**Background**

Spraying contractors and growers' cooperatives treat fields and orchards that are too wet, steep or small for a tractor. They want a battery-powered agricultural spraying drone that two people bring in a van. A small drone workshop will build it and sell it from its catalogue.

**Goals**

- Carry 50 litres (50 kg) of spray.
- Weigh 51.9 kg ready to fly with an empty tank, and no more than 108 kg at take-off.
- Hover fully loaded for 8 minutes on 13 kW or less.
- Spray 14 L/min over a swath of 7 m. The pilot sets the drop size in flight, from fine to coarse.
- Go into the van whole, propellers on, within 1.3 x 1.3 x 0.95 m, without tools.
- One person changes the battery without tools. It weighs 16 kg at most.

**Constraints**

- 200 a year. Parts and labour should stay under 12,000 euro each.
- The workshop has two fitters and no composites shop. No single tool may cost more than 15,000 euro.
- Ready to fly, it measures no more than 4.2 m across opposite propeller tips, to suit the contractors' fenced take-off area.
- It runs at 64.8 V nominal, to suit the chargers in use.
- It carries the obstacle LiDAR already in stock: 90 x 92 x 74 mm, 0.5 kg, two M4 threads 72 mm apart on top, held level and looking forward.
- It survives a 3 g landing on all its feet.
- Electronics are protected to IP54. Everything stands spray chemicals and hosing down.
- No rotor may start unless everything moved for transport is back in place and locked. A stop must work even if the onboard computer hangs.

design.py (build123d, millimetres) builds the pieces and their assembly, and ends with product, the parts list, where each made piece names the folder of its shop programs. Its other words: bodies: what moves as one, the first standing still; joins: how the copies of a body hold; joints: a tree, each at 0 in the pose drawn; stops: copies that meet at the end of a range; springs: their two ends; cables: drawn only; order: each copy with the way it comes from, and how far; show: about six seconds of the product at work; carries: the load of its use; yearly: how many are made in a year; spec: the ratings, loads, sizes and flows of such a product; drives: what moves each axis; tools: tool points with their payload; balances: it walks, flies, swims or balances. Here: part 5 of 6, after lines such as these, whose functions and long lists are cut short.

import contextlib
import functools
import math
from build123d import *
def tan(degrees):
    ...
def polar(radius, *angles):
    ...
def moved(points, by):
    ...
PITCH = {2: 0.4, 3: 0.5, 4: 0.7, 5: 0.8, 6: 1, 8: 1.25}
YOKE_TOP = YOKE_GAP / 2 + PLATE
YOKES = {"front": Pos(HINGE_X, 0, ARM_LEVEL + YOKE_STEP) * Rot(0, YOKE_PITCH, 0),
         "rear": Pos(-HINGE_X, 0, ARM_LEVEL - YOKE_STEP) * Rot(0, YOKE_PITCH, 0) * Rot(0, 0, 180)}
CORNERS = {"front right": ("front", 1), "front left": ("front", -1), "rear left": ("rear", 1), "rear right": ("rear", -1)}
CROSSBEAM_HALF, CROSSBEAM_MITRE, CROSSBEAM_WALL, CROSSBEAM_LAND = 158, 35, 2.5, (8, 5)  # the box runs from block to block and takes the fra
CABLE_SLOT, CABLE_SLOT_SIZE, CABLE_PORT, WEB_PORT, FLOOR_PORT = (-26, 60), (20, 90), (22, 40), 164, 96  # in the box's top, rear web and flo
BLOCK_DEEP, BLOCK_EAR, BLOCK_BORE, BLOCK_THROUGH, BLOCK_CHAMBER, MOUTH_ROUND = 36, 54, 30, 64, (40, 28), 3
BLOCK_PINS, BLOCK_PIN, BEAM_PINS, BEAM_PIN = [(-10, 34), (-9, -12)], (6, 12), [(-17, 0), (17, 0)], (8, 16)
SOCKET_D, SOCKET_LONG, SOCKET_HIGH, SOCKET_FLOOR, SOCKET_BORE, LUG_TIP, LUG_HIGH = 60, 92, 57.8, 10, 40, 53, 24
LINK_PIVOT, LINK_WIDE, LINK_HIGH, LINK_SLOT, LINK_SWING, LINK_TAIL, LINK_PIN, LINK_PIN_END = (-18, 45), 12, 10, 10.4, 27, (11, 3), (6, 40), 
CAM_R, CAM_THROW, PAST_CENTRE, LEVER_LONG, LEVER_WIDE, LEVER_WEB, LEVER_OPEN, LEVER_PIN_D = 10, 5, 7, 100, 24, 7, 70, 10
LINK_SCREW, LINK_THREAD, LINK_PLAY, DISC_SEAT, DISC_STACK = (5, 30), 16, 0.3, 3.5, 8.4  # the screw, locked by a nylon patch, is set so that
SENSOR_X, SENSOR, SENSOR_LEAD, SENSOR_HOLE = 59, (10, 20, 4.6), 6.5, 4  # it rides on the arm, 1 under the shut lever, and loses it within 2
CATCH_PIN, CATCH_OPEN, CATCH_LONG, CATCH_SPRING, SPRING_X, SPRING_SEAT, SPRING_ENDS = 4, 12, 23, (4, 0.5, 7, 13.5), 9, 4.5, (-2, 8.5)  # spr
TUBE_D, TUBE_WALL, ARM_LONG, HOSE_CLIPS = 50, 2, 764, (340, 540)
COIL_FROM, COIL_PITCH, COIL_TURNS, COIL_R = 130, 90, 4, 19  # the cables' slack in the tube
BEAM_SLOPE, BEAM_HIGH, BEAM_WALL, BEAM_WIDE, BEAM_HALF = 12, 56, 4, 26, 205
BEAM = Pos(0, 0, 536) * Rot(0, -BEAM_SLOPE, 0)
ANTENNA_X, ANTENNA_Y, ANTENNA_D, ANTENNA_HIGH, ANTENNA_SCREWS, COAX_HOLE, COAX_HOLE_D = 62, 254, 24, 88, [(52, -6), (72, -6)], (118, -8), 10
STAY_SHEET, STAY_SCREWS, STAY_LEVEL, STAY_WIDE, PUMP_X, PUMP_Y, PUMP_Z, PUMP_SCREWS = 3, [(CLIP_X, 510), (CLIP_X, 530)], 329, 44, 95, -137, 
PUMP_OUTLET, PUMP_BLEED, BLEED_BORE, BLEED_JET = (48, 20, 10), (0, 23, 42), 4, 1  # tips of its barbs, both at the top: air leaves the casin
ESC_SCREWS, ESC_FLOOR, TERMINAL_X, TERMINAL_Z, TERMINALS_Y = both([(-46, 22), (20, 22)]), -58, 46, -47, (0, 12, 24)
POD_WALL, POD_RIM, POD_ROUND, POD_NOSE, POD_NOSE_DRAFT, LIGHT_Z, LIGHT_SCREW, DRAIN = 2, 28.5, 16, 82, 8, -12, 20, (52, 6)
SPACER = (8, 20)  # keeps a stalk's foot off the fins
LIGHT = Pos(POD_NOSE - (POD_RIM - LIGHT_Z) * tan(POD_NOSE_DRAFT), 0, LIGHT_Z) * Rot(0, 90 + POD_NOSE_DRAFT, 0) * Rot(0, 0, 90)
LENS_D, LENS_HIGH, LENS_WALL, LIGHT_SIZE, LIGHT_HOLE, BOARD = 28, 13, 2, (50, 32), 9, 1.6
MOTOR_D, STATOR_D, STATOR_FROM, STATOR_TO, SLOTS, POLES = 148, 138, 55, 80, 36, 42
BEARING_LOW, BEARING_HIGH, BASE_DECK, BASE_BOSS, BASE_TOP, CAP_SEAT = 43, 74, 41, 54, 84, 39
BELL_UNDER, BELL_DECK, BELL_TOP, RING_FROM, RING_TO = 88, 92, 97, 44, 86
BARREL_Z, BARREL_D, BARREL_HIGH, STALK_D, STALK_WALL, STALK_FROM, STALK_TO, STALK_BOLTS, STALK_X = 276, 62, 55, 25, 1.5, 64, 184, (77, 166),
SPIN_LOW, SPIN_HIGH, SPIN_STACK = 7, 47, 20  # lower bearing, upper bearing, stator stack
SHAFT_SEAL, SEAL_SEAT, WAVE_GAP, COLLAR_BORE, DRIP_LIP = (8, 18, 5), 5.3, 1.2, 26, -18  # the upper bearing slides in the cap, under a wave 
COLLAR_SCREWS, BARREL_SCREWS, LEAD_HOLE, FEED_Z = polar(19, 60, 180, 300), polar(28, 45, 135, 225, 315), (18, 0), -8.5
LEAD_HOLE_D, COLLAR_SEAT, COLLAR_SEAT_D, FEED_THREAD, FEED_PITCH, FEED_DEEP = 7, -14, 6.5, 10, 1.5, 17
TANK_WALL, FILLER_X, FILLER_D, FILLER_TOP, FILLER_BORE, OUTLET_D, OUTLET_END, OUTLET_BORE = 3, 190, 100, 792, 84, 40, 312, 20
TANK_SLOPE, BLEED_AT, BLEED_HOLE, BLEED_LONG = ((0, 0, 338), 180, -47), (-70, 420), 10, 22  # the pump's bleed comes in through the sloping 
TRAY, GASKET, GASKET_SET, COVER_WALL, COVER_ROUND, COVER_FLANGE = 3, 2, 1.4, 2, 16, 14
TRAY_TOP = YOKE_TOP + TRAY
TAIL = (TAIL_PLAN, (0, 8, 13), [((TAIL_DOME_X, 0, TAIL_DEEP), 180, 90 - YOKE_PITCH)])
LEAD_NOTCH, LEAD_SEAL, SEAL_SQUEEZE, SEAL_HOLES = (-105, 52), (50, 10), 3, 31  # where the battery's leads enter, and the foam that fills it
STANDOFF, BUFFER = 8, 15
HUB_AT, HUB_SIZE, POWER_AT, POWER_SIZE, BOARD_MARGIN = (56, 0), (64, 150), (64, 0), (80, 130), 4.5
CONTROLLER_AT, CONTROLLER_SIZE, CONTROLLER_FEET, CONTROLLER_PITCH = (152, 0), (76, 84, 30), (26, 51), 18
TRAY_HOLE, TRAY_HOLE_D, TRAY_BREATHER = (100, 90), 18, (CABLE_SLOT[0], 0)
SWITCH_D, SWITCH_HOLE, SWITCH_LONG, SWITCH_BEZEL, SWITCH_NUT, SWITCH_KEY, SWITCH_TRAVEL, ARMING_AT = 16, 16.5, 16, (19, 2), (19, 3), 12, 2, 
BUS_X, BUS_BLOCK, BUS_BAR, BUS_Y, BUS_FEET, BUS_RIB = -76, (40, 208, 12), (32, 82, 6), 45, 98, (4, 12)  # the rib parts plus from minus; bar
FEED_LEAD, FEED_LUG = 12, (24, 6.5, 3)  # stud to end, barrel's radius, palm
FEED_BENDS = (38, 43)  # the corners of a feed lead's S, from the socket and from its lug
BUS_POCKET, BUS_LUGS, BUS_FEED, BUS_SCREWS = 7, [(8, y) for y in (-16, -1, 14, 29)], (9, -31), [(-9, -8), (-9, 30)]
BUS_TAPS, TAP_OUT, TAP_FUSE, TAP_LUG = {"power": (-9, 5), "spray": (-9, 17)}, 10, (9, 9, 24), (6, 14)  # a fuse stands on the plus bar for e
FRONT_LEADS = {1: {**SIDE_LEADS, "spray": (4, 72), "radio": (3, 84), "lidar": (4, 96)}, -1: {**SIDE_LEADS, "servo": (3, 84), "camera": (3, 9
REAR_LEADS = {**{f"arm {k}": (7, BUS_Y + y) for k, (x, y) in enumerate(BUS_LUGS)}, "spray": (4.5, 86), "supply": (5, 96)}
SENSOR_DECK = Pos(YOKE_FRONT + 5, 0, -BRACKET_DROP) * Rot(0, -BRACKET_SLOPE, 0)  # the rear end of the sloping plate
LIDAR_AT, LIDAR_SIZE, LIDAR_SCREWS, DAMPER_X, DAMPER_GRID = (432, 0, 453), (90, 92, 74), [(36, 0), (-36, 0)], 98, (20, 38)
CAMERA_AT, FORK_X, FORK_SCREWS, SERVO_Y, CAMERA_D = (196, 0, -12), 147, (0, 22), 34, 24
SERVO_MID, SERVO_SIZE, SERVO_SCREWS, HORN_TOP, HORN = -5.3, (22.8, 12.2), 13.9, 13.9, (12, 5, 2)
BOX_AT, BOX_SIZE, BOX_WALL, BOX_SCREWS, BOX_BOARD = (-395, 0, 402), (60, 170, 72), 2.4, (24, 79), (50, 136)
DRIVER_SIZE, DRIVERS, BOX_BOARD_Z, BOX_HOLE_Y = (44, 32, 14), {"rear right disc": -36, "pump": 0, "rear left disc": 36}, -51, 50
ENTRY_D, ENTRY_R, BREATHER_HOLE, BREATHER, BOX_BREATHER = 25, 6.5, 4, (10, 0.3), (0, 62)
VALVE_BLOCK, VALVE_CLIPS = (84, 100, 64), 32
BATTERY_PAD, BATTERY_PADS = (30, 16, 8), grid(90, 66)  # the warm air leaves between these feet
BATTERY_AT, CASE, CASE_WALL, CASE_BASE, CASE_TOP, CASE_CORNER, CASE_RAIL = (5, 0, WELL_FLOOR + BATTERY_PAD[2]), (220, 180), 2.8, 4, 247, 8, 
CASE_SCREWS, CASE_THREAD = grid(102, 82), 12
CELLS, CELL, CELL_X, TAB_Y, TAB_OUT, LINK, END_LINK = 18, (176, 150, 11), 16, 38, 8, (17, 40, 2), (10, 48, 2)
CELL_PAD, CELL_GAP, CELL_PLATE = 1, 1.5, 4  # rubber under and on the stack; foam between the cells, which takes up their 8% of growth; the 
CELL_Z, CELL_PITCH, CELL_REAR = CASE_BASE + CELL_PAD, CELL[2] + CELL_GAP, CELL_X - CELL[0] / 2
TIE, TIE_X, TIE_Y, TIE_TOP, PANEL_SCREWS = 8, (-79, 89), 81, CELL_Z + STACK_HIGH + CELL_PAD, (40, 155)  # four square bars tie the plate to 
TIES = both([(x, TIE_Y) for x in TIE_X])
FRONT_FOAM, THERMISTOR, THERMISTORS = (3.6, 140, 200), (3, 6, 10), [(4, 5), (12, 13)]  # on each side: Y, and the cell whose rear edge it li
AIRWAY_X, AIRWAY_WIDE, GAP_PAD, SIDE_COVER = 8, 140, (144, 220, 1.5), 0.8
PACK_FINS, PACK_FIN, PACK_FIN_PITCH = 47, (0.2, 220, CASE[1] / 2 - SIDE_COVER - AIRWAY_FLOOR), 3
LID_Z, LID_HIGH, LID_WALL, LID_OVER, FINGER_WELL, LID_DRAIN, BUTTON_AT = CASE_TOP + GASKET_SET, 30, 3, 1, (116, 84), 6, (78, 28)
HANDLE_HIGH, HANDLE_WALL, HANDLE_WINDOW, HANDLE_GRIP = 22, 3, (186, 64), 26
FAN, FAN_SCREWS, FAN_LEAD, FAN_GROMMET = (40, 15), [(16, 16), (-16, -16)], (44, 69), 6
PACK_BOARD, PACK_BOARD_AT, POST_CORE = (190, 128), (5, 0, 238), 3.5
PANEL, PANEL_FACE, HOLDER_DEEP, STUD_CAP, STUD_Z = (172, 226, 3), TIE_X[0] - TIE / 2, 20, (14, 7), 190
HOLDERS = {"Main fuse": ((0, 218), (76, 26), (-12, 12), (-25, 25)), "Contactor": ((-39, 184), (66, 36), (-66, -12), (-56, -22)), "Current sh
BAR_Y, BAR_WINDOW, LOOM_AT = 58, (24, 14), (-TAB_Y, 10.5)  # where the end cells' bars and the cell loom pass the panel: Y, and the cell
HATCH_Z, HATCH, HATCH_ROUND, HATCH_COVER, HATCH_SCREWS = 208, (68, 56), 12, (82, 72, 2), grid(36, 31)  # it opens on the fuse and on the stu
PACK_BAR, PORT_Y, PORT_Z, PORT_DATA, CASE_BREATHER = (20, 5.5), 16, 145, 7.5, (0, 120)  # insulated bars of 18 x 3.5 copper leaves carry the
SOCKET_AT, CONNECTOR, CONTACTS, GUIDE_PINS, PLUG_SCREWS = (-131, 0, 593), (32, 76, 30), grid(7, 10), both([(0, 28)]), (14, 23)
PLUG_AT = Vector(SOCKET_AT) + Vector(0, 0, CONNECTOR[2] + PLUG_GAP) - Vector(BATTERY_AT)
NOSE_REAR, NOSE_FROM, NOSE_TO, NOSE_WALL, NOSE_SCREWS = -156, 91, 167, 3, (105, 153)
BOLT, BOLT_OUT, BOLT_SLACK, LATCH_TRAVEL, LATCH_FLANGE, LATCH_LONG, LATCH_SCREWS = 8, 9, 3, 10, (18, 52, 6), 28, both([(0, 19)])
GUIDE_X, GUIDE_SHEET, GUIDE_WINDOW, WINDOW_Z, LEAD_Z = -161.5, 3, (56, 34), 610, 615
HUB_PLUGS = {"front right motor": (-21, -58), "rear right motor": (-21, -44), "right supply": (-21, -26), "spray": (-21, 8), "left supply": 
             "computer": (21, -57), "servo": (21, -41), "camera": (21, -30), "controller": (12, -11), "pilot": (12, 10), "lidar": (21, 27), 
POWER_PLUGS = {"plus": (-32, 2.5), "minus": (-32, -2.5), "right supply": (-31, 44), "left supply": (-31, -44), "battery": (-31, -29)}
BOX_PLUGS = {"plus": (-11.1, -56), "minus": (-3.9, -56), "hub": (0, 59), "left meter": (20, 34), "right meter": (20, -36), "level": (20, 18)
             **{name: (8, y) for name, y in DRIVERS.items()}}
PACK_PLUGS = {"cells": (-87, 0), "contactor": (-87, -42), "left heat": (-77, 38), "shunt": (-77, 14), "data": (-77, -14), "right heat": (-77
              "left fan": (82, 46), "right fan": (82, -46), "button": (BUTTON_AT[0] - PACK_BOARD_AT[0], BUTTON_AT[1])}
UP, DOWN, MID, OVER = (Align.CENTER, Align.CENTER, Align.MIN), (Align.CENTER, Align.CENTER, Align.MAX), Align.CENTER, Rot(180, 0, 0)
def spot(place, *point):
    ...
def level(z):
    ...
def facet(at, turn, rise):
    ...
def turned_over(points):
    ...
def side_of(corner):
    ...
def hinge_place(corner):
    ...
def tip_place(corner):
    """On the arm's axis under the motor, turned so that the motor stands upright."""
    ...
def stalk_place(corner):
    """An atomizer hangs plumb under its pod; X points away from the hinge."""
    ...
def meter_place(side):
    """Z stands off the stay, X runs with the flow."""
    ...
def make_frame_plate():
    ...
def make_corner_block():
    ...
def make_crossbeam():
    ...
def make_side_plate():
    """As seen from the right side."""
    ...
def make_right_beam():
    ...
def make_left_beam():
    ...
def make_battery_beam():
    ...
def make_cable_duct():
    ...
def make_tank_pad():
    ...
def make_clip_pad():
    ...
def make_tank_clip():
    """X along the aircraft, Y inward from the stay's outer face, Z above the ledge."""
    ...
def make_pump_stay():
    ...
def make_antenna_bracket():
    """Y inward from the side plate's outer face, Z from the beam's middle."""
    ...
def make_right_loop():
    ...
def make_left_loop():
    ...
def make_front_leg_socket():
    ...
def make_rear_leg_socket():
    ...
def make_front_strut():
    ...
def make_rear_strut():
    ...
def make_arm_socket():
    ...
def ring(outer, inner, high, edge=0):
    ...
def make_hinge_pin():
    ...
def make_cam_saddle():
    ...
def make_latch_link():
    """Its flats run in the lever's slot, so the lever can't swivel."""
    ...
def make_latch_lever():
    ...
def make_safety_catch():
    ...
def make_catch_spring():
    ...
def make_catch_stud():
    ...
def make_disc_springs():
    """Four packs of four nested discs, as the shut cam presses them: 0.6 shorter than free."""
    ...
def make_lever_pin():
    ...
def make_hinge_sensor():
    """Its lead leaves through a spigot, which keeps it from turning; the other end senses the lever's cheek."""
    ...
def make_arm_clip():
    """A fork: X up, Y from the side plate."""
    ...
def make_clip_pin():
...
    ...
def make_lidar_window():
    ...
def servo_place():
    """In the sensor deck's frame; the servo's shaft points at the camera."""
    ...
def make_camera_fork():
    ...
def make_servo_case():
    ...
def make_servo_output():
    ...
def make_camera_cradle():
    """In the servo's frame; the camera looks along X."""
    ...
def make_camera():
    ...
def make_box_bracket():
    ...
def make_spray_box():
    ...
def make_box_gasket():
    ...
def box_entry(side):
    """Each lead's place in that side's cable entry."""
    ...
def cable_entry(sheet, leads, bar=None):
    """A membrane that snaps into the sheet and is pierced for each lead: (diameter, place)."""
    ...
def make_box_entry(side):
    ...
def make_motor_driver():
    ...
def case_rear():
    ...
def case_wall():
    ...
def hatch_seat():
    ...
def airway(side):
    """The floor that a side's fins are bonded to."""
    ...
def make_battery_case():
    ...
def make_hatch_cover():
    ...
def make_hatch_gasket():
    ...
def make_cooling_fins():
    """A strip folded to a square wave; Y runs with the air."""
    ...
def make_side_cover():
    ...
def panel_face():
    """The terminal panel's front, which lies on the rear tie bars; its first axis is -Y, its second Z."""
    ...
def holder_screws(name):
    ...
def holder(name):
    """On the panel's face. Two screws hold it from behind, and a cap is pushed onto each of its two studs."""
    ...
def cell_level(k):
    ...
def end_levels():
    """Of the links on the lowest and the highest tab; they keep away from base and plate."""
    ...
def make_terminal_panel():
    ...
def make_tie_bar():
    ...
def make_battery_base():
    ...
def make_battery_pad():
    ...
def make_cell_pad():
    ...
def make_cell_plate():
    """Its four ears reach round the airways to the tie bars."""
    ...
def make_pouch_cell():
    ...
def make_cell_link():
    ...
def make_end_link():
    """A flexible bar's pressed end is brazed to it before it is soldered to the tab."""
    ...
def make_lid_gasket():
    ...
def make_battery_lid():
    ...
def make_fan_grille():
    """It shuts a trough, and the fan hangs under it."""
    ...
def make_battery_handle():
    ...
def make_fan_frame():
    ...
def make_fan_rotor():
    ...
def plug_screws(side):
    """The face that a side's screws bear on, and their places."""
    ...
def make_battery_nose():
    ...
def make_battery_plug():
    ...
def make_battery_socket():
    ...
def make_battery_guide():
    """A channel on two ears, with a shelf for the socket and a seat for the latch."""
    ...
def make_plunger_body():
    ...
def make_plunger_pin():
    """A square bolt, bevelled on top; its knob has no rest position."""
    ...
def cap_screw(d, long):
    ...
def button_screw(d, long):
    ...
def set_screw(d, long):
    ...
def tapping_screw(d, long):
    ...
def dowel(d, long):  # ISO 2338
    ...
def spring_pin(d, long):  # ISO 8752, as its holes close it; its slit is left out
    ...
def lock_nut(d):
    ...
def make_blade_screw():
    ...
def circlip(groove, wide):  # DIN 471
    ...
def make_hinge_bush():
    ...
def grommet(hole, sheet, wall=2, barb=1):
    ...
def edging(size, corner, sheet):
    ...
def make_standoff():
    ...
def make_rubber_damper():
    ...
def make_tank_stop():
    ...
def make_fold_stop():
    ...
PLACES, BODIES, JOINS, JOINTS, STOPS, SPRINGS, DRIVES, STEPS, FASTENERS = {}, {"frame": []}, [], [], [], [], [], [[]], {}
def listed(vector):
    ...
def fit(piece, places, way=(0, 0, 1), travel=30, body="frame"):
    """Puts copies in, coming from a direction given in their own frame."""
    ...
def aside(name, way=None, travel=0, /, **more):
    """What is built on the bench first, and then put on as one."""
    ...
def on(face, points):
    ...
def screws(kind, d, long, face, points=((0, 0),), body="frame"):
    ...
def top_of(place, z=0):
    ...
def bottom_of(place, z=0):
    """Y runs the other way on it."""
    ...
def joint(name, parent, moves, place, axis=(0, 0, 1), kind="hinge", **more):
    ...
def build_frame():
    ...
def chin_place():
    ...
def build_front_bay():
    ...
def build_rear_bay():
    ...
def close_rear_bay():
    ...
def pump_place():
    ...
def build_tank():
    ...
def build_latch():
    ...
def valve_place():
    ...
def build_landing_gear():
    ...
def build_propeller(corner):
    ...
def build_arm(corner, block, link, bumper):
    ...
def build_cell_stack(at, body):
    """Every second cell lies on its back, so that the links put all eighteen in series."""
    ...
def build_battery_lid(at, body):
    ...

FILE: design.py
def build_battery(latch):
    """The stack is clamped, and its bars are bolted to fuse, contactor and shunt, before the case goes over it. The plug's two bars are bolted through the hatch, with the contactor open."""
    at, body = Pos(*BATTERY_AT), "battery"
    lid, wall, hatch, panel = at * Pos(0, 0, LID_Z), at * Location(case_wall()), at * Location(hatch_seat()), at * Location(panel_face())
    with aside("battery", (0, 0, 1), 300, aside={latch: [-LATCH_TRAVEL, 0, 0]}):
        base = fit("Battery base", at, None, body=body)
        JOINS.extend([rubber, base, "glue"] for rubber in fit("Battery pad", on(top_of(at, -BATTERY_PAD[2]), BATTERY_PADS), (0, 0, -1), 10, body))
        bed = fit("Cell pad", at * Pos(CELL_X, 0, CASE_BASE), body=body)
        with aside("cell stack", (0, 0, 1), 30):
            lowest = build_cell_stack(at, body)
        fit("Tie bar", on(top_of(at, CASE_BASE), TIES), body=body)
        screws("Button", 4, 12, bottom_of(at), TIES, body)
        fit("Cell plate", at * Pos(0, 0, TIE_TOP), body=body)  # a press takes the foam down from 2 to 1.5 while its screws go in
        screws("Button", 4, 12, top_of(at, TIE_TOP + CELL_PLATE), TIES, body)
        with aside("terminal panel", (-1, 0, 0), 30):
            fit("Terminal panel", panel, None, body=body)
            for name in HOLDERS:
                fit(name, panel * Pos(0, 0, PANEL[2]), body=body)
                screws("Button", 4, 10, bottom_of(panel), turned_over(holder_screws(name)), body)
        screws("Button", 3, 10, top_of(panel, PANEL[2]), [(way * TIE_Y, z) for way in (1, -1) for z in PANEL_SCREWS], body)
        with aside("battery case", (0, 0, 1), CASE_TOP):
            case = fit("Battery case", at, None, body=body)
            for side in (1, -1):  # bonded with heat-conducting epoxy
                fins = fit("Cooling fins", at * Location(airway(side)), body=body)
                JOINS.extend([[fins, case, "glue"], [fit("Side cover", at * Location(airway(side).offset(PACK_FIN[2])), body=body), fins, "glue"]])
            JOINS.append([fit("Breather", wall * Pos(*CASE_BREATHER), travel=10, body=body), case, "glue"])
            JOINS.extend([fit(name, wall * Pos(pole * PORT_Y, PORT_Z), travel=10, body=body), case, "snap"] for pole, name in ((1, "Plus entry"), (-1, "Minus entry")))
        screws("Button", 4, 12, bottom_of(at), CASE_SCREWS, body)
        JOINS.extend([[base, bed, "glue"], [bed, lowest, "glue"], [base, case, "glue"]])  # the base and its screws are bedded in sealant
        with aside("battery nose", (-1, 0, 0), 30):
            nose = fit("Battery nose", at, None, body=body)
            fit("Battery plug", at * Pos(PLUG_AT), (0, 0, -1), 35, body)
            for side in (1, -1):
                face, points = plug_screws(side)
                screws("Button", 4, 8, Plane(at * Location(face)), points, body)
        screws("Button", 4, 10, Plane(at * Location(case_rear().offset(NOSE_WALL))), [(w * CASE_RAIL[0], z) for w in (1, -1) for z in NOSE_SCREWS], body)
        fit("Hatch gasket", hatch, body=body)
        fit("Hatch cover", hatch * Pos(0, 0, GASKET_SET), body=body)
        screws("Button", 3, 6, top_of(hatch, GASKET_SET + HATCH_COVER[2]), HATCH_SCREWS, body)
        fit("Lid gasket", at * Pos(0, 0, CASE_TOP), travel=40, body=body)
        with aside("battery lid", (0, 0, 1), 50):
            build_battery_lid(at, body)
        fit("Battery handle", lid * Pos(0, 0, LID_HIGH), body=body)
        screws("Cap", 4, 45, top_of(lid, LID_HIGH + HANDLE_WALL), CASE_SCREWS, body)
    joint("battery", "frame", body, at, kind="slide", range=[0, 290], comes_out=True, after={"battery latch": LATCH_TRAVEL}, holds_by=[latch, nose])


BLOCKS, BUMPERS = build_frame()
build_front_bay()
build_rear_bay()
TANK = build_tank()
close_rear_bay()
build_landing_gear()
for name in CORNERS:
    build_arm(name, *BLOCKS[name], BUMPERS[name])
for name in CORNERS:
    build_propeller(name)
build_battery(build_latch())

# Cables and hoses

def cable(d, finish, *legs, bend=4):
    """Straight runs between corners, rounded to so many diameters. A leg is (body, place, corner, ...)."""
    marks = [(body, spot(place, *p)) for body, place, *points in legs for p in points]
    runs = [b[1] - a[1] for a, b in zip(marks, marks[1:])]
    needs = [0, *(bend * d * tan(a.get_angle(b) / 2) for a, b in zip(runs, runs[1:])), 0]
    room = [min(1, 0.98 * run.length / max(needs[k] + needs[k + 1], 1e-6)) for k, run in enumerate(runs)]
    through = [[marks[0][0], listed(marks[0][1]), listed(runs[0].normalized())]]
    for k, (body, corner) in enumerate(marks[1:-1], 1):
        back = max(needs[k] * min(room[k - 1], room[k]), 0.5)
        through += [[body, listed(corner + run.normalized() * way * back), listed(run.normalized())] for run, way in ((runs[k - 1], -1), (runs[k], 1))]
    return {"d": d, "finish": finish, "through": through + [[marks[-1][0], listed(marks[-1][1]), listed(runs[-1].normalized())]]}


BLACK, RED, WORLD = "black rubber", "#b01818 rubber", Location()
FRONT, BACK = YOKES["front"], YOKES["rear"]


def in_yoke(end, side, *points):
    """Points given as (outward, toward that side, up)."""
    return "frame", YOKES[end], *((u, v * side * (1 if end == "front" else -1), w) for u, v, w in points)


def in_beam(side, *points):
    return "frame", BEAM, *((x, side * y, z) for x, y, z in points)


def in_hinge(corner, body, *points):
    return body, hinge_place(corner), *((s, t, CORNERS[corner][1] * w) for s, t, w in points)


def along_arm(corner, entry, t, w, *at_tip):
    """Through the corner block, across the hinge and down the tube. There it lies in a loose coil, which pays out the 90 that the folded hinge takes."""
    arm, start = f"{corner} arm", 45 + 90 * (math.degrees(math.atan2(w, t)) // 90)
    coil = [(COIL_FROM + k * COIL_PITCH / 4, *polar(COIL_R, start + 90 * k)[0]) for k in range(4 * COIL_TURNS + 1)]
    return (in_hinge(corner, "frame", *entry, (-MOUTH_ROUND, t, w)), in_hinge(corner, arm, (MOUTH_ROUND, t, w), (SOCKET_LONG, t, w), *coil),
            (arm, tip_place(corner), (-120, *at_tip[0][1:]), *at_tip))


def plug_at(board, name, rise):
    """From a board's connector straight up."""
    at, plugs = {"hub": (HUB_AT, HUB_PLUGS), "power": (POWER_AT, POWER_PLUGS)}[board]
    x, y = moved([plugs[name]], at)[0]
    return "frame", FRONT if board == "hub" else BACK, (x, y, TRAY_TOP + STANDOFF + BOARD), (x, y, TRAY_TOP + rise)


def box_plug(name, side):
    """From the spray board up through its own hole in the cable entry."""
    (x, y), (u, v) = BOX_PLUGS[name], moved([box_entry(side)[name]], (0, side * BOX_HOLE_Y))[0]
    return "frame", Pos(*BOX_AT), (x, y, BOX_BOARD_Z + BOARD), (x, y, -34), (u, v, -16), (u, v, 26)


def backward(leg):
    return *leg[:2], *leg[:1:-1]


def down_front_entry(side, name, rise, w):
    v = FRONT_LEADS[side][name][1]
    return in_yoke("front", side, (CABLE_SLOT[0], v, TRAY_TOP + rise), (CABLE_SLOT[0], v, w))


def out_of_front_bay(side, name, rise):
    """Down through the tray, along the crossbeam and out through its rear web. Each lead has its height in the box, and its place in the port."""
    lane, v, w = {"coax": (-20, 154, -2), "supply": (-13, 159, -5), "rear motor": (-6, 165, -4), "spray": (1, 163, 4), "radio": (7, 157, 4)}[name]
    return (down_front_entry(side, name, rise, lane),
            in_yoke("front", side, (-36, FRONT_LEADS[side][name][1] + 24, lane), (-36, 112, lane), (v - 185, v - 10, w), (-62, v - 1, w), (-104, 124 + v / 2, w - 22)))


def along_channel(side, y, z):
    """From the front yoke to the rear one, inside the side beam."""
    return in_beam(side, (190, y - 4, z - 12), (150, y, z - 8), (-60, y, z), (-196, y, z))


def arm_cables(corner):
    (end, hand), side, arm, tip = CORNERS[corner], side_of(corner), f"{corner} arm", tip_place(corner)
    lug_z, slot, runs = TRAY_TOP + BUS_BLOCK[2] + BUS_BAR[2] + 3.6, CABLE_SLOT[0], []
    for pole, finish, y in ((1, RED, -24), (-1, BLACK, -13)):
        crossing = pole == side
        v, out = BUS_Y + BUS_LUGS[2 * (not crossing) + (end == "rear")][1], -4 if crossing else 4
        w, lane = (out, out) if end == "rear" else (-out, -10)
        low = lane - 9 * (crossing and pole > 0)  # plus passes under minus in the middle of the crossbeam
        start = ("frame", BACK, (BUS_X + BUS_LUGS[0][0] + 17, pole * v, lug_z), (slot, pole * v, lug_z), (slot, pole * v, low))
        if end == "rear":
            way = [in_yoke("rear", side, *([(-6, -18, low), (-6, 50, low)] if crossing else [(-4, 96, low)]), (-6, 125, w), (-22, 180, w))]
        else:
            way = [in_yoke("rear", side, *([(-41, 0, low), (-41, 50, low)] if crossing else [(-33, 86, low)]), (out - 37, 112, lane), (out - 26, 154 + 1.2 * out, -4), (-84, 186 + 1.3 * out, -4)),
                   in_beam(side, (-205, 224 + out, -41), (205, 224 + out, -41)), in_yoke("front", side, (out - 94, 200 + out / 2, 1.5 * w - 50), (-68, 175, w), (-30, 174, w))]
        runs.append(cable(7, finish, start, *way, *along_arm(corner, [(-24, -9, w)], -9, w, (54, y / 2, 4 + w), (54, y, -39)), bend=3))
    if end == "rear":
        way = (*out_of_front_bay(side, "rear motor", 34), along_channel(side, 226, 8), in_yoke("rear", side, (-66, 172, 6), (-36, 170, 5)))
    else:
        way = (down_front_entry(side, "front motor", 34, 12), in_yoke("front", side, (-12, 74, 12), (-12, 150, 12)))
    runs.append(cable(4, BLACK, plug_at("hub", f"{corner} motor", 34), *way, *along_arm(corner, [(-42, 4, 11), (-26, 5, 10), (-12, 7, 4)], 7, 4, (49, -8, -10), (49, -18.5, -39))))
    runs.append(cable(2, BLACK, (arm, hinge_place(corner), *((s, t, -SENSOR_LEAD) for s, t in ((SENSOR_X, SOCKET_D / 2 - 2), (SENSOR_X, 15), (SOCKET_LONG - 10, 15))), (SOCKET_LONG + 20, 14, 0), (COIL_FROM + 30, 0, 0)),
                      (arm, tip, (-120, 2, 6), (42, 2, 6), (48, -4, -18), (48, -8.5, -39))))
    for y, turn, finish in zip(TERMINALS_Y, (14, 27, 40), ("#2050b0 rubber", "#20a080 rubber", "#d8b820 rubber")):
        coil = polar(60, turn)[0]
        runs.append(cable(6, finish, (arm, tip, (TERMINAL_X + 3.6, y, TERMINAL_Z + 17), (TERMINAL_X + 3.6, y, -14), (*coil, 22), (*coil, STATOR_FROM - 6))))
    runs.append(cable(3, BLACK, (arm, tip, (56, -9, -39), (58, -5, -12)), (arm, tip * LIGHT, (0, 0, -10), (0, 0, 0))))
    if end == "rear":
        stalk, valve = stalk_place(corner), BARREL_D / 2 + 9
        runs.append(cable(4.5, BLACK, box_plug(f"{corner} disc", side), in_yoke("rear", side, (30, 112, -50), (slot, 106, -52), (slot, 106, -16), (-14, 150, -16)),
                          *along_arm(corner, [(-42, 4, -11), (-26, 5, -10), (-12, 7, -4)], 7, -4, (64, DRAIN[1], -4), (62, DRAIN[1], -42), (DRAIN[0] - 5, DRAIN[1], -72)),
                          (arm, stalk, (42, 4, 160), (*LEAD_HOLE, 115), (*LEAD_HOLE, SPIN_STACK + 18))))
        meter = meter_place(side)
        runs.append(cable(12, BLACK, ("frame", valve_place(), (40, side * (VALVE_BLOCK[1] / 2 + 18), -28), (40, side * 125, -28)),
                          ("frame", WORLD, (-60, side * 170, 322)), ("frame", meter, (-100, 0, -70), (-100, 0, 14), (-39, 0, 14))))
        runs.append(cable(12, "white plastic", ("frame", meter, (39, 0, 14), (130, 0, 16)), ("frame", WORLD, (-275, side * 275, 420)),
                          in_hinge(corner, arm, (90, 10, -58), (235, 22, -54), (305, 32.5, 0), (ARM_LONG - 180, 32.5, 0), (ARM_LONG - 70, 62, -62), (ARM_LONG + 15, 45, -95)),
                          (arm, stalk, (valve, 0, 120), (valve, 0, FEED_Z + 42))))
    return runs


def pack_cables():
    """The flat bars are given by their thickness."""
    links, run, lane, high, top = CELL_REAR - TAB_OUT - LINK[2], -91, -100, LID_Z + 18, PLUG_AT.Z + CONNECTOR[2]
    (lowest, highest), board = end_levels(), PACK_BOARD_AT[2] + BOARD
    (fuse_y, fuse_z), (fuse_wide, fuse_high) = HOLDERS["Main fuse"][:2]
    edge = lambda name, up: HOLDERS[name][0][1] + up * HOLDERS[name][1][1] / 2
    end_of = lambda name, way: HOLDERS[name][0][0] + way * HOLDERS[name][1][0] / 2
    stud = lambda name, k: HOLDERS[name][3][k]
    pack = lambda d, finish, *points: cable(d, finish, ("battery", Pos(*BATTERY_AT), *points), bend=3)
    plug = lambda name, by=0, rise=0: [(PACK_BOARD_AT[0] + PACK_PLUGS[name][0], PACK_PLUGS[name][1] + by, z) for z in (high + rise, board)]
    out = lambda y, z: [(run, y, z), (run, y, PORT_Z), (PLUG_AT.X, y, PORT_Z), (PLUG_AT.X, y, top)]
    loom = cell_level(LOOM_AT[1])
    runs = [pack(PACK_BAR[1], RED, (links, BAR_Y, highest), (lane, BAR_Y, highest), (lane, end_of("Main fuse", 1), fuse_z)),
            pack(PACK_BAR[1], RED, (lane, end_of("Main fuse", -1), fuse_z + 1), (lane, stud("Contactor", 0), fuse_z + 1), (lane, stud("Contactor", 0), edge("Contactor", 1))),
            pack(PACK_BAR[1], RED, *out(-PORT_Y, edge("Contactor", -1))),
            pack(PACK_BAR[1], BLACK, (links, BAR_Y, lowest), (lane, BAR_Y, lowest), (lane, stud("Current shunt", 1), edge("Current shunt", -1))),
            pack(PACK_BAR[1], BLACK, *out(PORT_Y, edge("Current shunt", -1))),
            pack(5, "white plastic", (links, LOOM_AT[0], loom), (lane + 2, LOOM_AT[0], loom), (run - 1, -77, loom + 8), (run - 1, -77, CASE_TOP - 17), (lane, -62, CASE_TOP), (lane, -40, high), *plug("cells")),
            pack(3, BLACK, (run - 1, end_of("Current shunt", 1), STUD_Z), (run - 1, 82, STUD_Z), (run - 1, 78, high + 4), (-84, 68, high + 4), (-76, 62, high + 4), *plug("shunt", 0, 4)),
            pack(3, BLACK, (run - 3, end_of("Contactor", -1), STUD_Z), (run - 3, -83, STUD_Z), (run - 3, -83, CASE_TOP - 8), (run + 3, -78, high - 2), (-78, -64, high - 2), *plug("contactor", 0, -2)),
            pack(3, BLACK, (PLUG_AT.X, 0, top), (PLUG_AT.X, 0, PORT_Z - 10), (-122, -PORT_Y, PORT_Z - PORT_DATA), (run - 4, -PORT_Y, PORT_Z - PORT_DATA), (lane - 4, -50, PORT_Z), (lane - 4, -75, PORT_Z + 10),
                 (lane - 4, -75, high + 5), (lane, -40, high + 5), *plug("data", 0, 5)),
            pack(3, BLACK, (*BUTTON_AT, LID_Z + LID_HIGH - SWITCH_LONG), plug("button")[1])]
    for side, name in ((1, "left"), (-1, "right")):
        (x, y), floor, over = FAN_LEAD, LID_Z + LID_WALL, TIE_TOP + 5
        runs.append(pack(2, RED, *((u, side * y, z) for u, z in ((AIRWAY_X + FAN[0] / 2, floor + 16), (x, floor + 16), (x, floor - 12), (87, floor - 12), (87, high))), *plug(f"{name} fan")))
        for (y, k), x, by in zip(THERMISTORS, (-77, -74), (-1.2, 1.2)):
            start = (CELL_REAR - THERMISTOR[0] / 2, side * y, cell_level(k) + THERMISTOR[2] / 2)
            runs.append(pack(2, BLACK, start, *((u, side * y, z) for u, z in ((x, start[2] + 20), (x, over), (run - 1, over), (run - 1, high - 6))), *plug(f"{name} heat", side * by, -6)))
    return runs


def body_cables():
    bars, slot, runs = TRAY_TOP + BUS_BLOCK[2] + BUS_BAR[2], CABLE_SLOT[0], []
    for pole, finish, name in ((1, RED, "plus"), (-1, BLACK, "minus")):
        v = pole * (BUS_Y + BUS_FEED[1])
        runs.append(cable(FEED_LEAD, finish, ("frame", WORLD, *((SOCKET_AT[0] - CONNECTOR[0] / 2 - out, -v, LEAD_Z) for out in (0, FEED_BENDS[0]))),
                          ("frame", BACK, *((BUS_X + BUS_FEED[0] - FEED_LUG[0] - out, v, bars + FEED_LUG[1]) for out in (FEED_BENDS[1], 0))), bend=3))
        start, over, v = bars + (TAP_FUSE[2] if pole > 0 else TAP_LUG[1]), bars + TAP_FUSE[2] + 14, pole * REAR_LEADS["spray"][1]
        tap = lambda x, y: ("frame", BACK, *((BUS_X + x - TAP_OUT, pole * (BUS_Y + y), z) for z in (start, over)))
        runs.append(cable(3, finish, tap(*BUS_TAPS["power"]), backward(plug_at("power", name, 40))))
        runs.append(cable(4.5, finish, tap(*BUS_TAPS["spray"]), ("frame", BACK, (slot, v, over), (slot, v, -52), (-4, pole * 100, -62), (40, pole * 100, -56)), backward(box_plug(name, -pole)), bend=3))
    plugs, level_with = CONTROLLER_AT[0] - CONTROLLER_SIZE[0] / 2 - 10, TRAY_TOP + BUFFER + 13
    for side, name in ((1, "left"), (-1, "right")):
        v = 1.5 * CONTROLLER_PITCH
        runs.append(cable(3, BLACK, in_yoke("front", side, (plugs, v, level_with), (plugs - 14, v, level_with), (plugs - 18, v - 8, TRAY_TOP + 52)), *out_of_front_bay(side, "coax", 52),
                          in_beam(side, (190, 214, -10), (COAX_HOLE[0], 214, COAX_HOLE[1]), (COAX_HOLE[0], ANTENNA_Y, COAX_HOLE[1]), (ANTENNA_X, ANTENNA_Y, COAX_HOLE[1]), (ANTENNA_X, ANTENNA_Y, BEAM_HIGH / 2 - 12))))
        v = REAR_LEADS["supply"][1]
        runs.append(cable(5, BLACK, plug_at("hub", f"{name} supply", 34), *out_of_front_bay(side, "supply", 34), along_channel(side, 226, 16),
                          in_yoke("rear", side, (-72, 166, 9), (-36, 154, 4), (slot, 124, 8), (slot, v, 8), (slot, v, TRAY_TOP + 34)), backward(plug_at("power", f"{name} supply", 34)), bend=3))
        runs.append(cable(3, "#c8c8c8 rubber", box_plug(f"{name} meter", side), ("frame", WORLD, (-370, side * 108, 425), (-190, side * 165, 385), (-150, side * 240, 345)),
                          ("frame", meter_place(side), (6, -side * 44, 8), (6, -side * 19, 8))))
    for name, way in (("controller", -1), ("pilot", 1)):
        runs.append(cable(4, BLACK, plug_at("hub", name, BUFFER + 13), ("frame", FRONT, (plugs, way * CONTROLLER_PITCH / 2, level_with))))
    x, y = TRAY_HOLE
    runs += [
        cable(4, BLACK, plug_at("hub", "spray", 44), *out_of_front_bay(1, "spray", 44), along_channel(1, 219, 14), in_yoke("rear", 1, (-90, 165, 18)), ("frame", WORLD, (-255, 135, 425), (-365, 118, 430)), backward(box_plug("hub", 1))),
        cable(3, BLACK, plug_at("power", "battery", 30), ("frame", BACK, (-60, 0, TRAY_TOP + 34)), ("frame", lead_seal_place(), (0, SEAL_HOLES, LEAD_SEAL[1] + 3), (0, SEAL_HOLES, -18)),
              ("frame", WORLD, (-178, 0, LEAD_Z), (SOCKET_AT[0] - CONNECTOR[0] / 2, 0, LEAD_Z))),
        cable(4, BLACK, plug_at("hub", "radio", 28), ("frame", FRONT, (x + 2, y - 3, TRAY_TOP + 28), (x + 2, y - 3, YOKE_TOP - 12), (x + 2, 61, YOKE_TOP - 12)), bend=3),
        cable(3, BLACK, plug_at("hub", "switch", 22), ("frame", FRONT, (x - 3, y - 1, TRAY_TOP + 22), (x - 3, y - 1, YOKE_TOP - 4)), ("frame", chin_place() * Location(arming_seat()), (0, 0, -SWITCH_LONG - 12), (0, 0, -SWITCH_LONG)), bend=3),
        cable(4, BLACK, plug_at("hub", "computer", 30), ("frame", FRONT, (x, -y, TRAY_TOP + 30), (x, -y, YOKE_TOP - 14), (x, -67, YOKE_TOP - 14))),
        cable(3, BLACK, ("frame", FRONT, (120, 20, YOKE_TOP - 7), (132, 8, YOKE_TOP - 6))),
        cable(3, BLACK, ("frame", FRONT, (70, 61, YOKE_TOP - 9), (70, y + 4, YOKE_TOP - 9), (x, y + 4, YOKE_TOP - 9), (x, y + 4, TRAY_TOP + 36)),
              *out_of_front_bay(1, "radio", 36), along_channel(1, 219, 7), in_yoke("rear", 1, (-96, 165, 12)), ("frame", WORLD, (-250, 140, 420), (-380, 122, 440), (-440, 20, 440)),
              ("frame", BACK * Pos(0, 0, YOKE_TOP) * OVER * Location(facet(*TAIL[2][0])), (0, 0, -50), (0, 0, -11)), bend=3),
        cable(5, BLACK, box_plug("pump", -1), ("frame", WORLD, (-368, -118, 430), (-260, -150, 420), (-150, -200, 447), (-120, -226, 438), (0, -226, 387), (25, PUMP_Y - 82, PUMP_Z), (PUMP_X - 27, PUMP_Y - 82, PUMP_Z))),
        cable(3, BLACK, box_plug("level", 1), ("frame", WORLD, (-366, 104, 420), (-180, 90, 370), (40, 60, 310), (165, 40, PUMP_Z), (165, 0, PUMP_Z), (PUMP_X + 43, 0, PUMP_Z))),
        cable(4, BLACK, box_plug("valves", 1), ("frame", WORLD, (-372, 104, 422), (-345, 95, 335)), ("frame", valve_place(), (-50, 20, -25), (14 - VALVE_BLOCK[0] / 2, 20, -25))),
        cable(17, BLACK, ("frame", WORLD, (PUMP_X, -42, PUMP_Z), (PUMP_X, PUMP_Y + 48, PUMP_Z))),
        cable(17, BLACK, ("frame", pump_place(), PUMP_OUTLET, (PUMP_X, *PUMP_OUTLET[1:])), ("frame", valve_place(), (120, 0, 14 - VALVE_BLOCK[2]), (32 + VALVE_BLOCK[0] / 2, 0, 14 - VALVE_BLOCK[2]))),
        cable(BLEED_BORE + 4, BLACK, ("frame", pump_place(), PUMP_BLEED, (*PUMP_BLEED[:2], 72), (PUMP_X, 28, 72)), ("frame", WORLD, (-100, BLEED_AT[0], 346)),
              ("frame", Location(bleed_seat()), (0, 0, BLEED_LONG + 36), (0, 0, BLEED_LONG)), bend=3),  # it rises all the way, so that no air stays in it
        *(cable(5, BLACK, ("frame", Pos(*BOX_AT), (x, y, BOX_WALL + DRIVER_SIZE[2] - BOX_SIZE[2]), (x, y, BOX_BOARD_Z))) for y in DRIVERS.values() for x in (-15, -3)),
    ]
    deck = FRONT * SENSOR_DECK
    for name, side, rise, end in (("lidar", 1, 44, [("frame", Pos(*LIDAR_AT), (-60, 62, 25), (-25, 37, 26), (-25, 37, 0))]),
                                  ("servo", -1, 44, [("frame", deck, (30, -62, -8), (150, -62, -12)), ("frame", deck * servo_place(), (SERVO_MID, 0, -28), (SERVO_MID, 0, -15.9))]),
                                  ("camera", -1, 60, [("frame", deck, (-30, -62, -24), (-30, 62, -24), (30, 60, -6), (150, 60, -14), (CAMERA_AT[0], 44, CAMERA_AT[2])), ("camera", deck * servo_place(), (0, 0, SERVO_Y + CAMERA_D / 2))])):
        runs.append(cable(FRONT_LEADS[side][name][0], BLACK, plug_at("hub", name, rise), down_front_entry(side, name, rise, -62), *end))
    return runs


def copies(piece, name):
    return [place * piece for place in PLACES[name]]


if __name__ == "__main__":
    assembly = Compound(children=[
        *copies(make_frame_plate(), "Frame plate"),  # Frame plate
        *copies(make_crossbeam(), "Crossbeam"),  # Crossbeam
        *copies(make_corner_block(), "Corner block"),  # Corner block
        *copies(make_latch_link(), "Latch link"),  # Latch link
        *copies(make_right_beam(), "Right beam"),  # Right beam
        *copies(make_side_plate(), "Side plate"),  # Side plate
        *copies(make_cable_duct(), "Cable duct"),  # Cable duct
        *copies(make_tank_pad(), "Tank pad"),  # Tank pad
        *copies(make_battery_beam(), "Battery beam"),  # Battery beam
        *copies(make_left_beam(), "Left beam"),  # Left beam
        *copies(make_front_tray(), "Front tray"),  # Front tray
        *copies(make_signal_board(), "Signal board"),  # Signal board
        *copies(make_front_gasket(), "Front gasket"),  # Front gasket
        *copies(make_chin_gasket(), "Chin gasket"),  # Chin gasket
        *copies(make_front_cover(), "Front cover"),  # Front cover
        *copies(make_chin_cover(), "Chin cover"),  # Chin cover
        *copies(make_lidar_pedestal(), "LiDAR pedestal"),  # LiDAR pedestal
        *copies(make_sensor_bracket(), "Sensor bracket"),  # Sensor bracket
        *copies(make_camera_fork(), "Camera fork"),  # Camera fork
        *copies(make_camera_cradle(), "Camera cradle"),  # Camera cradle
        *copies(make_spray_box(), "Spray box"),  # Spray box
        *copies(make_spray_board(), "Spray board"),  # Spray board
        *copies(make_box_gasket(), "Box gasket"),  # Box gasket
        *copies(make_box_bracket(), "Box bracket"),  # Box bracket
        *copies(make_rear_tray(), "Rear tray"),  # Rear tray
        *copies(make_bus_block(), "Bus block"),  # Bus block
        *copies(make_bus_bar(), "Bus bar"),  # Bus bar
        *copies(make_power_board(), "Power board"),  # Power board
        *copies(make_lead_seal(), "Lead seal"),  # Lead seal
        *copies(make_tank(), "Tank"),  # Tank
        *copies(make_pump_stay(), "Pump stay"),  # Pump stay
        *copies(make_tank_clip(), "Tank clip"),  # Tank clip
        *copies(make_clip_pad(), "Clip pad"),  # Clip pad
        *copies(make_antenna_bracket(), "Antenna bracket"),  # Antenna bracket
        *copies(make_battery_guide(), "Battery guide"),  # Battery guide
        *copies(make_rear_gasket(), "Rear gasket"),  # Rear gasket
        *copies(make_rear_cover(), "Rear cover"),  # Rear cover
        *copies(make_tail_fairing(), "Tail fairing"),  # Tail fairing
        *copies(make_right_loop(), "Right loop"),  # Right loop
        *copies(make_front_leg_socket(), "Front leg socket"),  # Front leg socket
        *copies(make_rear_leg_socket(), "Rear leg socket"),  # Rear leg socket
        *copies(make_left_loop(), "Left loop"),  # Left loop
        *copies(make_front_strut(), "Front strut"),  # Front strut
        *copies(make_rear_strut(), "Rear strut"),  # Rear strut
        *copies(make_arm_socket(), "Arm socket"),  # Arm socket
        *copies(make_cam_saddle(), "Cam saddle"),  # Cam saddle
        *copies(make_motor_base(), "Motor base"),  # Motor base
        *copies(make_motor_bell(), "Motor bell"),  # Motor bell
        *copies(make_motor_shaft(), "Motor shaft"),  # Motor shaft
        *copies(make_bearing_cap(), "Bearing cap"),  # Bearing cap
        *copies(make_motor_mount(), "Motor mount"),  # Motor mount
        *copies(make_motor_pod(), "Motor pod"),  # Motor pod
        *copies(make_light_board(), "Light board"),  # Light board
        *copies(make_lens(), "Green lens"),  # Green lens
        *copies(make_hinge_pin(), "Hinge pin"),  # Hinge pin
        *copies(make_latch_lever(), "Latch lever"),  # Latch lever
        *copies(make_lever_pin(), "Lever pin"),  # Lever pin
        *copies(make_catch_spring(), "Catch spring"),  # Catch spring
        *copies(make_safety_catch(), "Safety catch"),  # Safety catch
        *copies(make_lens(), "Red lens"),  # Red lens
        *copies(make_stalk_foot(), "Stalk foot"),  # Stalk foot
        *copies(make_atomizer_barrel(), "Atomizer barrel"),  # Atomizer barrel
        *copies(make_atomizer_spindle(), "Atomizer spindle"),  # Atomizer spindle
        *copies(make_atomizer_cap(), "Atomizer cap"),  # Atomizer cap
        *copies(make_feed_collar(), "Feed collar"),  # Feed collar
        *copies(make_spray_disc(), "Spray disc"),  # Spray disc
        *copies(make_stalk(), "Stalk"),  # Stalk
        *copies(make_blade_hub(), "Blade hub"),  # Blade hub
        *copies(make_blade_clamp(), "Blade clamp"),  # Blade clamp
        *copies(make_battery_base(), "Battery base"),  # Battery base
        *copies(make_battery_pad(), "Battery pad"),  # Battery pad
        *copies(make_cell_pad(), "Cell pad"),  # Cell pad
        *copies(make_cell_link(), "Cell link"),  # Cell link
        *copies(make_end_link(), "End link"),  # End link
        *copies(make_cell_plate(), "Cell plate"),  # Cell plate
        *copies(make_tie_bar(), "Tie bar"),  # Tie bar
        *copies(make_terminal_panel(), "Terminal panel"),  # Terminal panel
        *copies(make_cooling_fins(), "Cooling fins"),  # Cooling fins
        *copies(make_side_cover(), "Side cover"),  # Side cover
        *copies(make_hatch_gasket(), "Hatch gasket"),  # Hatch gasket
        *copies(make_hatch_cover(), "Hatch cover"),  # Hatch cover
        *copies(make_fan_grille(), "Fan grille"),  # Fan grille
        *copies(make_lid_gasket(), "Lid gasket"),  # Lid gasket
        *copies(make_battery_case(), "Battery case"),  # Battery case
        *copies(make_battery_nose(), "Battery nose"),  # Battery nose
        *copies(make_battery_lid(), "Battery lid"),  # Battery lid
        *copies(make_battery_board(), "Battery board"),  # Battery board
        *copies(make_battery_handle(), "Battery handle"),  # Battery handle
        *copies(edging(CABLE_SLOT_SIZE, 0, CROSSBEAM_WALL), "Slot edging"),  # Slot edging
        *copies(edging(CABLE_PORT, 0, CROSSBEAM_WALL), "Port edging"),  # Port edging
        *copies(make_hinge_sensor(), "Hinge sensor"),  # Hinge sensor
        *copies(grommet(COAX_HOLE_D, 2 * BEAM_WALL), "Coax grommet"),  # Coax grommet
        *copies(make_fold_stop(), "Fold stop"),  # Fold stop
        *copies(make_tank_stop(), "Tank stop"),  # Tank stop
        *copies(make_arm_clip(), "Arm clip"),  # Arm clip
        *copies(make_clip_pin(), "Clip pin"),  # Clip pin
        *copies(grommet(TRAY_HOLE_D, TRAY), "Tray grommet"),  # Tray grommet
        *copies(tray_entry(FRONT_LEADS[1]), "Left front entry"),  # Left front entry
        *copies(tray_entry(FRONT_LEADS[-1]), "Right front entry"),  # Right front entry
        *copies(tray_entry(REAR_LEADS), "Rear entry"),  # Rear entry
        *copies(panel_switch(SWITCH_KEY, SWITCH_BEZEL[1] + 2 * SWITCH_TRAVEL), "Arming switch"),  # Arming switch
        *copies(make_arming_key(), "Arming key"),  # Arming key
        *copies(make_switch_nut(), "Switch nut"),  # Switch nut
        *copies(module("Computer"), "Computer"),  # Computer
        *copies(module("Radio"), "Radio"),  # Radio
        *copies(module("Remote ID"), "Remote ID"),  # Remote ID
        *copies(make_standoff(), "Standoff"),  # Standoff
        *copies(make_rubber_damper(), "Rubber damper"),  # Rubber damper
        *copies(make_flight_controller(), "Flight controller"),  # Flight controller

        *copies(make_lidar(), "LiDAR"),  # LiDAR
        *copies(make_lidar_window(), "LiDAR window"),  # LiDAR window
        *copies(make_servo_case(), "Servo case"),  # Servo case
        *copies(make_servo_output(), "Servo output"),  # Servo output
        *copies(make_camera(), "Camera"),  # Camera
        *copies(make_motor_driver(), "Motor driver"),  # Motor driver
        *copies(make_box_entry(1), "Left box entry"),  # Left box entry
        *copies(make_box_entry(-1), "Right box entry"),  # Right box entry
        *copies(Cylinder(BREATHER[0] / 2, BREATHER[1], align=UP), "Breather"),  # Breather
        *copies(ring_lug(5), "Ring lug M5"),  # Ring lug M5
        *copies(make_feed_lug(), "Feed lug"),  # Feed lug
        *copies(upright_terminal(True), "Power fuse"),  # Power fuse
        *copies(upright_terminal(True), "Spray fuse"),  # Spray fuse
        *copies(upright_terminal(False), "Upright lug"),  # Upright lug
        *copies(make_filler_neck(), "Filler neck"),  # Filler neck
        *copies(make_outlet_neck(), "Outlet neck"),  # Outlet neck
        *copies(make_filler_strainer(), "Filler strainer"),  # Filler strainer
        *copies(make_tank_lid(), "Tank lid"),  # Tank lid
        *copies(ring(FILLER_D, FILLER_BORE, 1.8), "Filler seal"),  # Filler seal
        *copies(make_pump_housing(), "Pump housing"),  # Pump housing
        *copies(make_pump_impeller(), "Pump impeller"),  # Pump impeller
        *copies(hose_tail(13), "Hose tail 13"),  # Hose tail 13
        *copies(ear_clamp(13), "Ear clamp 13"),  # Ear clamp 13
        *copies(make_flow_meter(), "Flow meter"),  # Flow meter
        *copies(hose_tail(8), "Hose tail 8"),  # Hose tail 8
        *copies(ear_clamp(8), "Ear clamp 8"),  # Ear clamp 8
        *copies(hose_tail(BLEED_BORE), "Hose tail 4"),  # Hose tail 4
        *copies(ear_clamp(BLEED_BORE), "Ear clamp 4"),  # Ear clamp 4
        *copies(make_bleed_nipple(), "Bleed nipple"),  # Bleed nipple
        *copies(make_rtk_antenna(), "RTK antenna"),  # RTK antenna
        *copies(make_outlet_filter(), "Outlet filter"),  # Outlet filter
        *copies(make_filter_nut(), "Filter nut"),  # Filter nut
        *copies(make_filter_bowl(), "Filter bowl"),  # Filter bowl
        *copies(ring(OUTLET_D, 26, 1.8), "Outlet seal"),  # Outlet seal
        *copies(make_level_sensor(), "Level sensor"),  # Level sensor
        *copies(make_battery_socket(), "Battery socket"),  # Battery socket
        *copies(make_plunger_body(), "Plunger body"),  # Plunger body
        *copies(make_plunger_pin(), "Plunger pin"),  # Plunger pin
        *copies(edging(GUIDE_WINDOW, 6, GUIDE_SHEET), "Window edging"),  # Window edging
        *copies(make_radio_antenna(), "Radio antenna"),  # Radio antenna
        *copies(make_p_clip(), "P clip"),  # P clip
        *copies(make_valve_block(), "Valve block"),  # Valve block
        *copies(make_hinge_bush(), "Hinge bush"),  # Hinge bush
        *copies(make_catch_stud(), "Catch stud"),  # Catch stud
        *copies(make_disc_springs(), "Disc springs"),  # Disc springs
        *copies(make_right_arm_tube(), "Right arm tube"),  # Right arm tube
        *copies(ring(35, 22.9, 10, 0.3), "Bearing 6003 outer ring"),  # Bearing 6003 outer ring
        *copies(ring(22.8, 17, 10, 0.3), "Bearing 6003 inner ring"),  # Bearing 6003 inner ring
        *copies(make_stator_core(), "Stator core"),  # Stator core
        *copies(make_stator_windings(), "Stator windings"),  # Stator windings
        *copies(make_magnet_ring(), "Magnet ring"),  # Magnet ring
        *copies(ring(22, 17.05, BELL_UNDER - BASE_TOP), "Bell spacer"),  # Bell spacer
        *copies(circlip(16.2, 2.2), "Circlip 17"),  # Circlip 17
        *copies(make_speed_controller(), "Speed controller"),  # Speed controller
        *copies(ring_lug(4), "Ring lug M4"),  # Ring lug M4
        *copies(circlip(11.5, 1.8), "Circlip 12"),  # Circlip 12
        *copies(make_left_arm_tube(), "Left arm tube"),  # Left arm tube
        *copies(make_hose_clip(), "Hose clip"),  # Hose clip
        *copies(ring(22, 12.6, 7, 0.3), "Bearing 608 outer ring"),  # Bearing 608 outer ring
        *copies(ring(12.5, 8, 7, 0.3), "Bearing 608 inner ring"),  # Bearing 608 inner ring
        *copies(make_atomizer_stator(), "Atomizer stator"),  # Atomizer stator
        *copies(make_atomizer_rotor(), "Atomizer rotor"),  # Atomizer rotor
        *copies(Torus(24.4, 1), "Cap O-ring"),  # Cap O-ring
        *copies(ring(LEAD_HOLE_D + 0.4, 4.5, 10), "Lead plug"),  # Lead plug
        *copies(ring(COLLAR_BORE - 4, 7.7, 1.5), "Slinger"),  # Slinger
        *copies(make_shaft_seal(), "Shaft seal"),  # Shaft seal
        *copies(make_wave_washer(), "Wave washer"),  # Wave washer
        *copies(ring(SPACER[0], 4.3, SPACER[1]), "Spacer"),  # Spacer
        *copies(make_drip_valve(), "Drip valve"),  # Drip valve
        *copies(ring(3, 1.8, 14), "Disc pin"),  # Disc pin
        *copies(make_stalk_isolator(), "Stalk isolator"),  # Stalk isolator
        *copies(make_blade_washer(), "Blade washer"),  # Blade washer
        *copies(make_ccw_blade(), "CCW blade"),  # CCW blade
        *copies(make_blade_screw(), "Blade screw"),  # Blade screw
        *copies(make_cw_blade(), "CW blade"),  # CW blade
        *copies(make_pouch_cell(), "Pouch cell"),  # Pouch cell
        *copies(holder("Main fuse"), "Main fuse"),  # Main fuse
        *copies(holder("Contactor"), "Contactor"),  # Contactor
        *copies(holder("Current shunt"), "Current shunt"),  # Current shunt
        *copies(cable_entry(CASE_WALL, [(3, (0, -PORT_DATA))], PACK_BAR), "Plus entry"),  # Plus entry
        *copies(cable_entry(CASE_WALL, [], PACK_BAR), "Minus entry"),  # Minus entry
        *copies(Box(CELL[0] - 8, CELL[1] - 4, CELL_GAP, align=UP), "Cell spacer"),  # Cell spacer
        *copies(Box(*THERMISTOR), "Cell thermistor"),  # Cell thermistor
        *copies(Box(*FRONT_FOAM), "Front foam"),  # Front foam
        *copies(Box(*GAP_PAD, align=UP), "Gap pad"),  # Gap pad
        *copies(panel_switch(SWITCH_KEY, 0.3), "Power button"),  # Power button
        *copies(grommet(FAN_GROMMET, LID_WALL, 2.1, 0.5), "Fan grommet"),  # Fan grommet
        *copies(make_battery_plug(), "Battery plug"),  # Battery plug
        *copies(make_fan_frame(), "Fan frame"),  # Fan frame
        *copies(make_fan_rotor(), "Fan rotor"),  # Fan rotor
        *copies(button_screw(3, 10), "Button screw M3x10"),  # Button screw M3x10
        *copies(button_screw(3, 16), "Button screw M3x16"),  # Button screw M3x16
        *copies(button_screw(3, 6), "Button screw M3x6"),  # Button screw M3x6
        *copies(button_screw(3, 8), "Button screw M3x8"),  # Button screw M3x8
        *copies(button_screw(4, 10), "Button screw M4x10"),  # Button screw M4x10
        *copies(button_screw(4, 12), "Button screw M4x12"),  # Button screw M4x12
        *copies(button_screw(4, 16), "Button screw M4x16"),  # Button screw M4x16
        *copies(button_screw(4, 25), "Button screw M4x25"),  # Button screw M4x25
        *copies(button_screw(4, 8), "Button screw M4x8"),  # Button screw M4x8
        *copies(button_screw(5, 10), "Button screw M5x10"),  # Button screw M5x10
        *copies(button_screw(5, 14), "Button screw M5x14"),  # Button screw M5x14
        *copies(button_screw(5, 8), "Button screw M5x8"),  # Button screw M5x8
        *copies(button_screw(6, 10), "Button screw M6x10"),  # Button screw M6x10
        *copies(button_screw(6, 16), "Button screw M6x16"),  # Button screw M6x16
        *copies(cap_screw(2, 6), "Cap screw M2x6"),  # Cap screw M2x6
        *copies(cap_screw(3, 10), "Cap screw M3x10"),  # Cap screw M3x10
        *copies(cap_screw(3, 12), "Cap screw M3x12"),  # Cap screw M3x12
        *copies(cap_screw(3, 20), "Cap screw M3x20"),  # Cap screw M3x20
        *copies(cap_screw(4, 10), "Cap screw M4x10"),  # Cap screw M4x10
        *copies(cap_screw(4, 30), "Cap screw M4x30"),  # Cap screw M4x30
        *copies(cap_screw(4, 35), "Cap screw M4x35"),  # Cap screw M4x35
        *copies(cap_screw(4, 45), "Cap screw M4x45"),  # Cap screw M4x45
        *copies(cap_screw(4, 60), "Cap screw M4x60"),  # Cap screw M4x60
        *copies(cap_screw(5, 12), "Cap screw M5x12"),  # Cap screw M5x12
        *copies(cap_screw(5, 16), "Cap screw M5x16"),  # Cap screw M5x16
        *copies(cap_screw(5, 20), "Cap screw M5x20"),  # Cap screw M5x20
        *copies(cap_screw(*LINK_SCREW), "Cap screw M5x30"),  # Cap screw M5x30
        *copies(cap_screw(5, 65), "Cap screw M5x65"),  # Cap screw M5x65
        *copies(cap_screw(6, 14), "Cap screw M6x14"),  # Cap screw M6x14
        *copies(cap_screw(6, 40), "Cap screw M6x40"),  # Cap screw M6x40
        *copies(cap_screw(6, 55), "Cap screw M6x55"),  # Cap screw M6x55
        *copies(cap_screw(6, 65), "Cap screw M6x65"),  # Cap screw M6x65
        *copies(dowel(CATCH_PIN, LEVER_WIDE), "Dowel 4x24"),  # Dowel 4x24
        *copies(spring_pin(*BLOCK_PIN), "Spring pin 6x12"),  # Spring pin 6x12
        *copies(dowel(*LINK_PIN), "Dowel 6x40"),  # Dowel 6x40
        *copies(spring_pin(*BEAM_PIN), "Spring pin 8x16"),  # Spring pin 8x16
        *copies(lock_nut(3), "Lock nut M3"),  # Lock nut M3
        *copies(lock_nut(4), "Lock nut M4"),  # Lock nut M4
        *copies(lock_nut(5), "Lock nut M5"),  # Lock nut M5
        *copies(lock_nut(6), "Lock nut M6"),  # Lock nut M6
        *copies(set_screw(6, 10), "Set screw M6x10"),  # Set screw M6x10
        *copies(tapping_screw(2.2, 6.5), "Tapping screw 2.2x6.5"),  # Tapping screw 2.2x6.5
        *copies(tapping_screw(2.9, 13), "Tapping screw 2.9x13"),  # Tapping screw 2.9x13
        *copies(tapping_screw(2.9, 9.5), "Tapping screw 2.9x9.5"),  # Tapping screw 2.9x9.5
    ])


def made(material, finish, **more):
    return {"material": material, "finish": finish, **more}


def bought(what, material, finish, grams, *threads, **more):
    return {"bought": what, "material": material, "finish": finish, "grams": grams, **({"threads": [t for group in threads for t in group]} if threads else {}), **more}


def threads(male, d, face, points, depth, pitch=None):
    return [{"male": male, "d": d, "pitch": pitch or PITCH[d], "from": listed(face.from_local_coords((*p, 0))), "to": listed(face.from_local_coords((*p, -depth)))} for p in points]


AL, AL7, SHEET, ANODISED, HERE = "aluminium 6061-T6", "aluminium 7075-T6", "aluminium 5052-H32", "#17181a anodised", [(0, 0)]
WHITE, DARK = "#f2f2f4 plastic", "#1b1c1f plastic"
MOTOR, SPINNER, PUMP = "frameless outrunner motor 138 x 25, 45 KV, 75 V, 17 N m rated, 36 N m peak", "frameless high-speed motor 50 x 14, 220 KV, 75 V, 0.3 N m", "brushless motor 65 V 150 W with impeller pump, 9000 rpm, 16 L/min at 1.8 bar, with 1 mm bleed jet"
SERVO, FAN_UNIT, PLUNGER, LIDAR = "waterproof servo 23 x 12, 180 degrees, 5 V, 0.18 N m", "brushless motor with axial fan 40 x 40 x 15, IP68, 12 V 4 W, 12000 rpm, 7 L/s, M3 inserts", "flanged spring latch with bevelled 8 mm square bolt, travel 10, 8 to 18 N, no rest position", "solid-state LiDAR 12 V 6.5 W"
LID, FILTER = "tank lid 100 mm with breather and flat seal", "suction filter 50 mesh with M40x2 fly nut, flat seal, 13 mm barb, and a bowl whose removal shuts the inlet"
ARMING = "latching push switch M16 x 1 with O-ring and a break contact, IP67, 36 V 2 A"
BOWL_THREAD, SWITCH_THREAD = (38, level(-28), HERE, 8, 1.5), threads(True, SWITCH_D, level(0), HERE, SWITCH_LONG, 1)
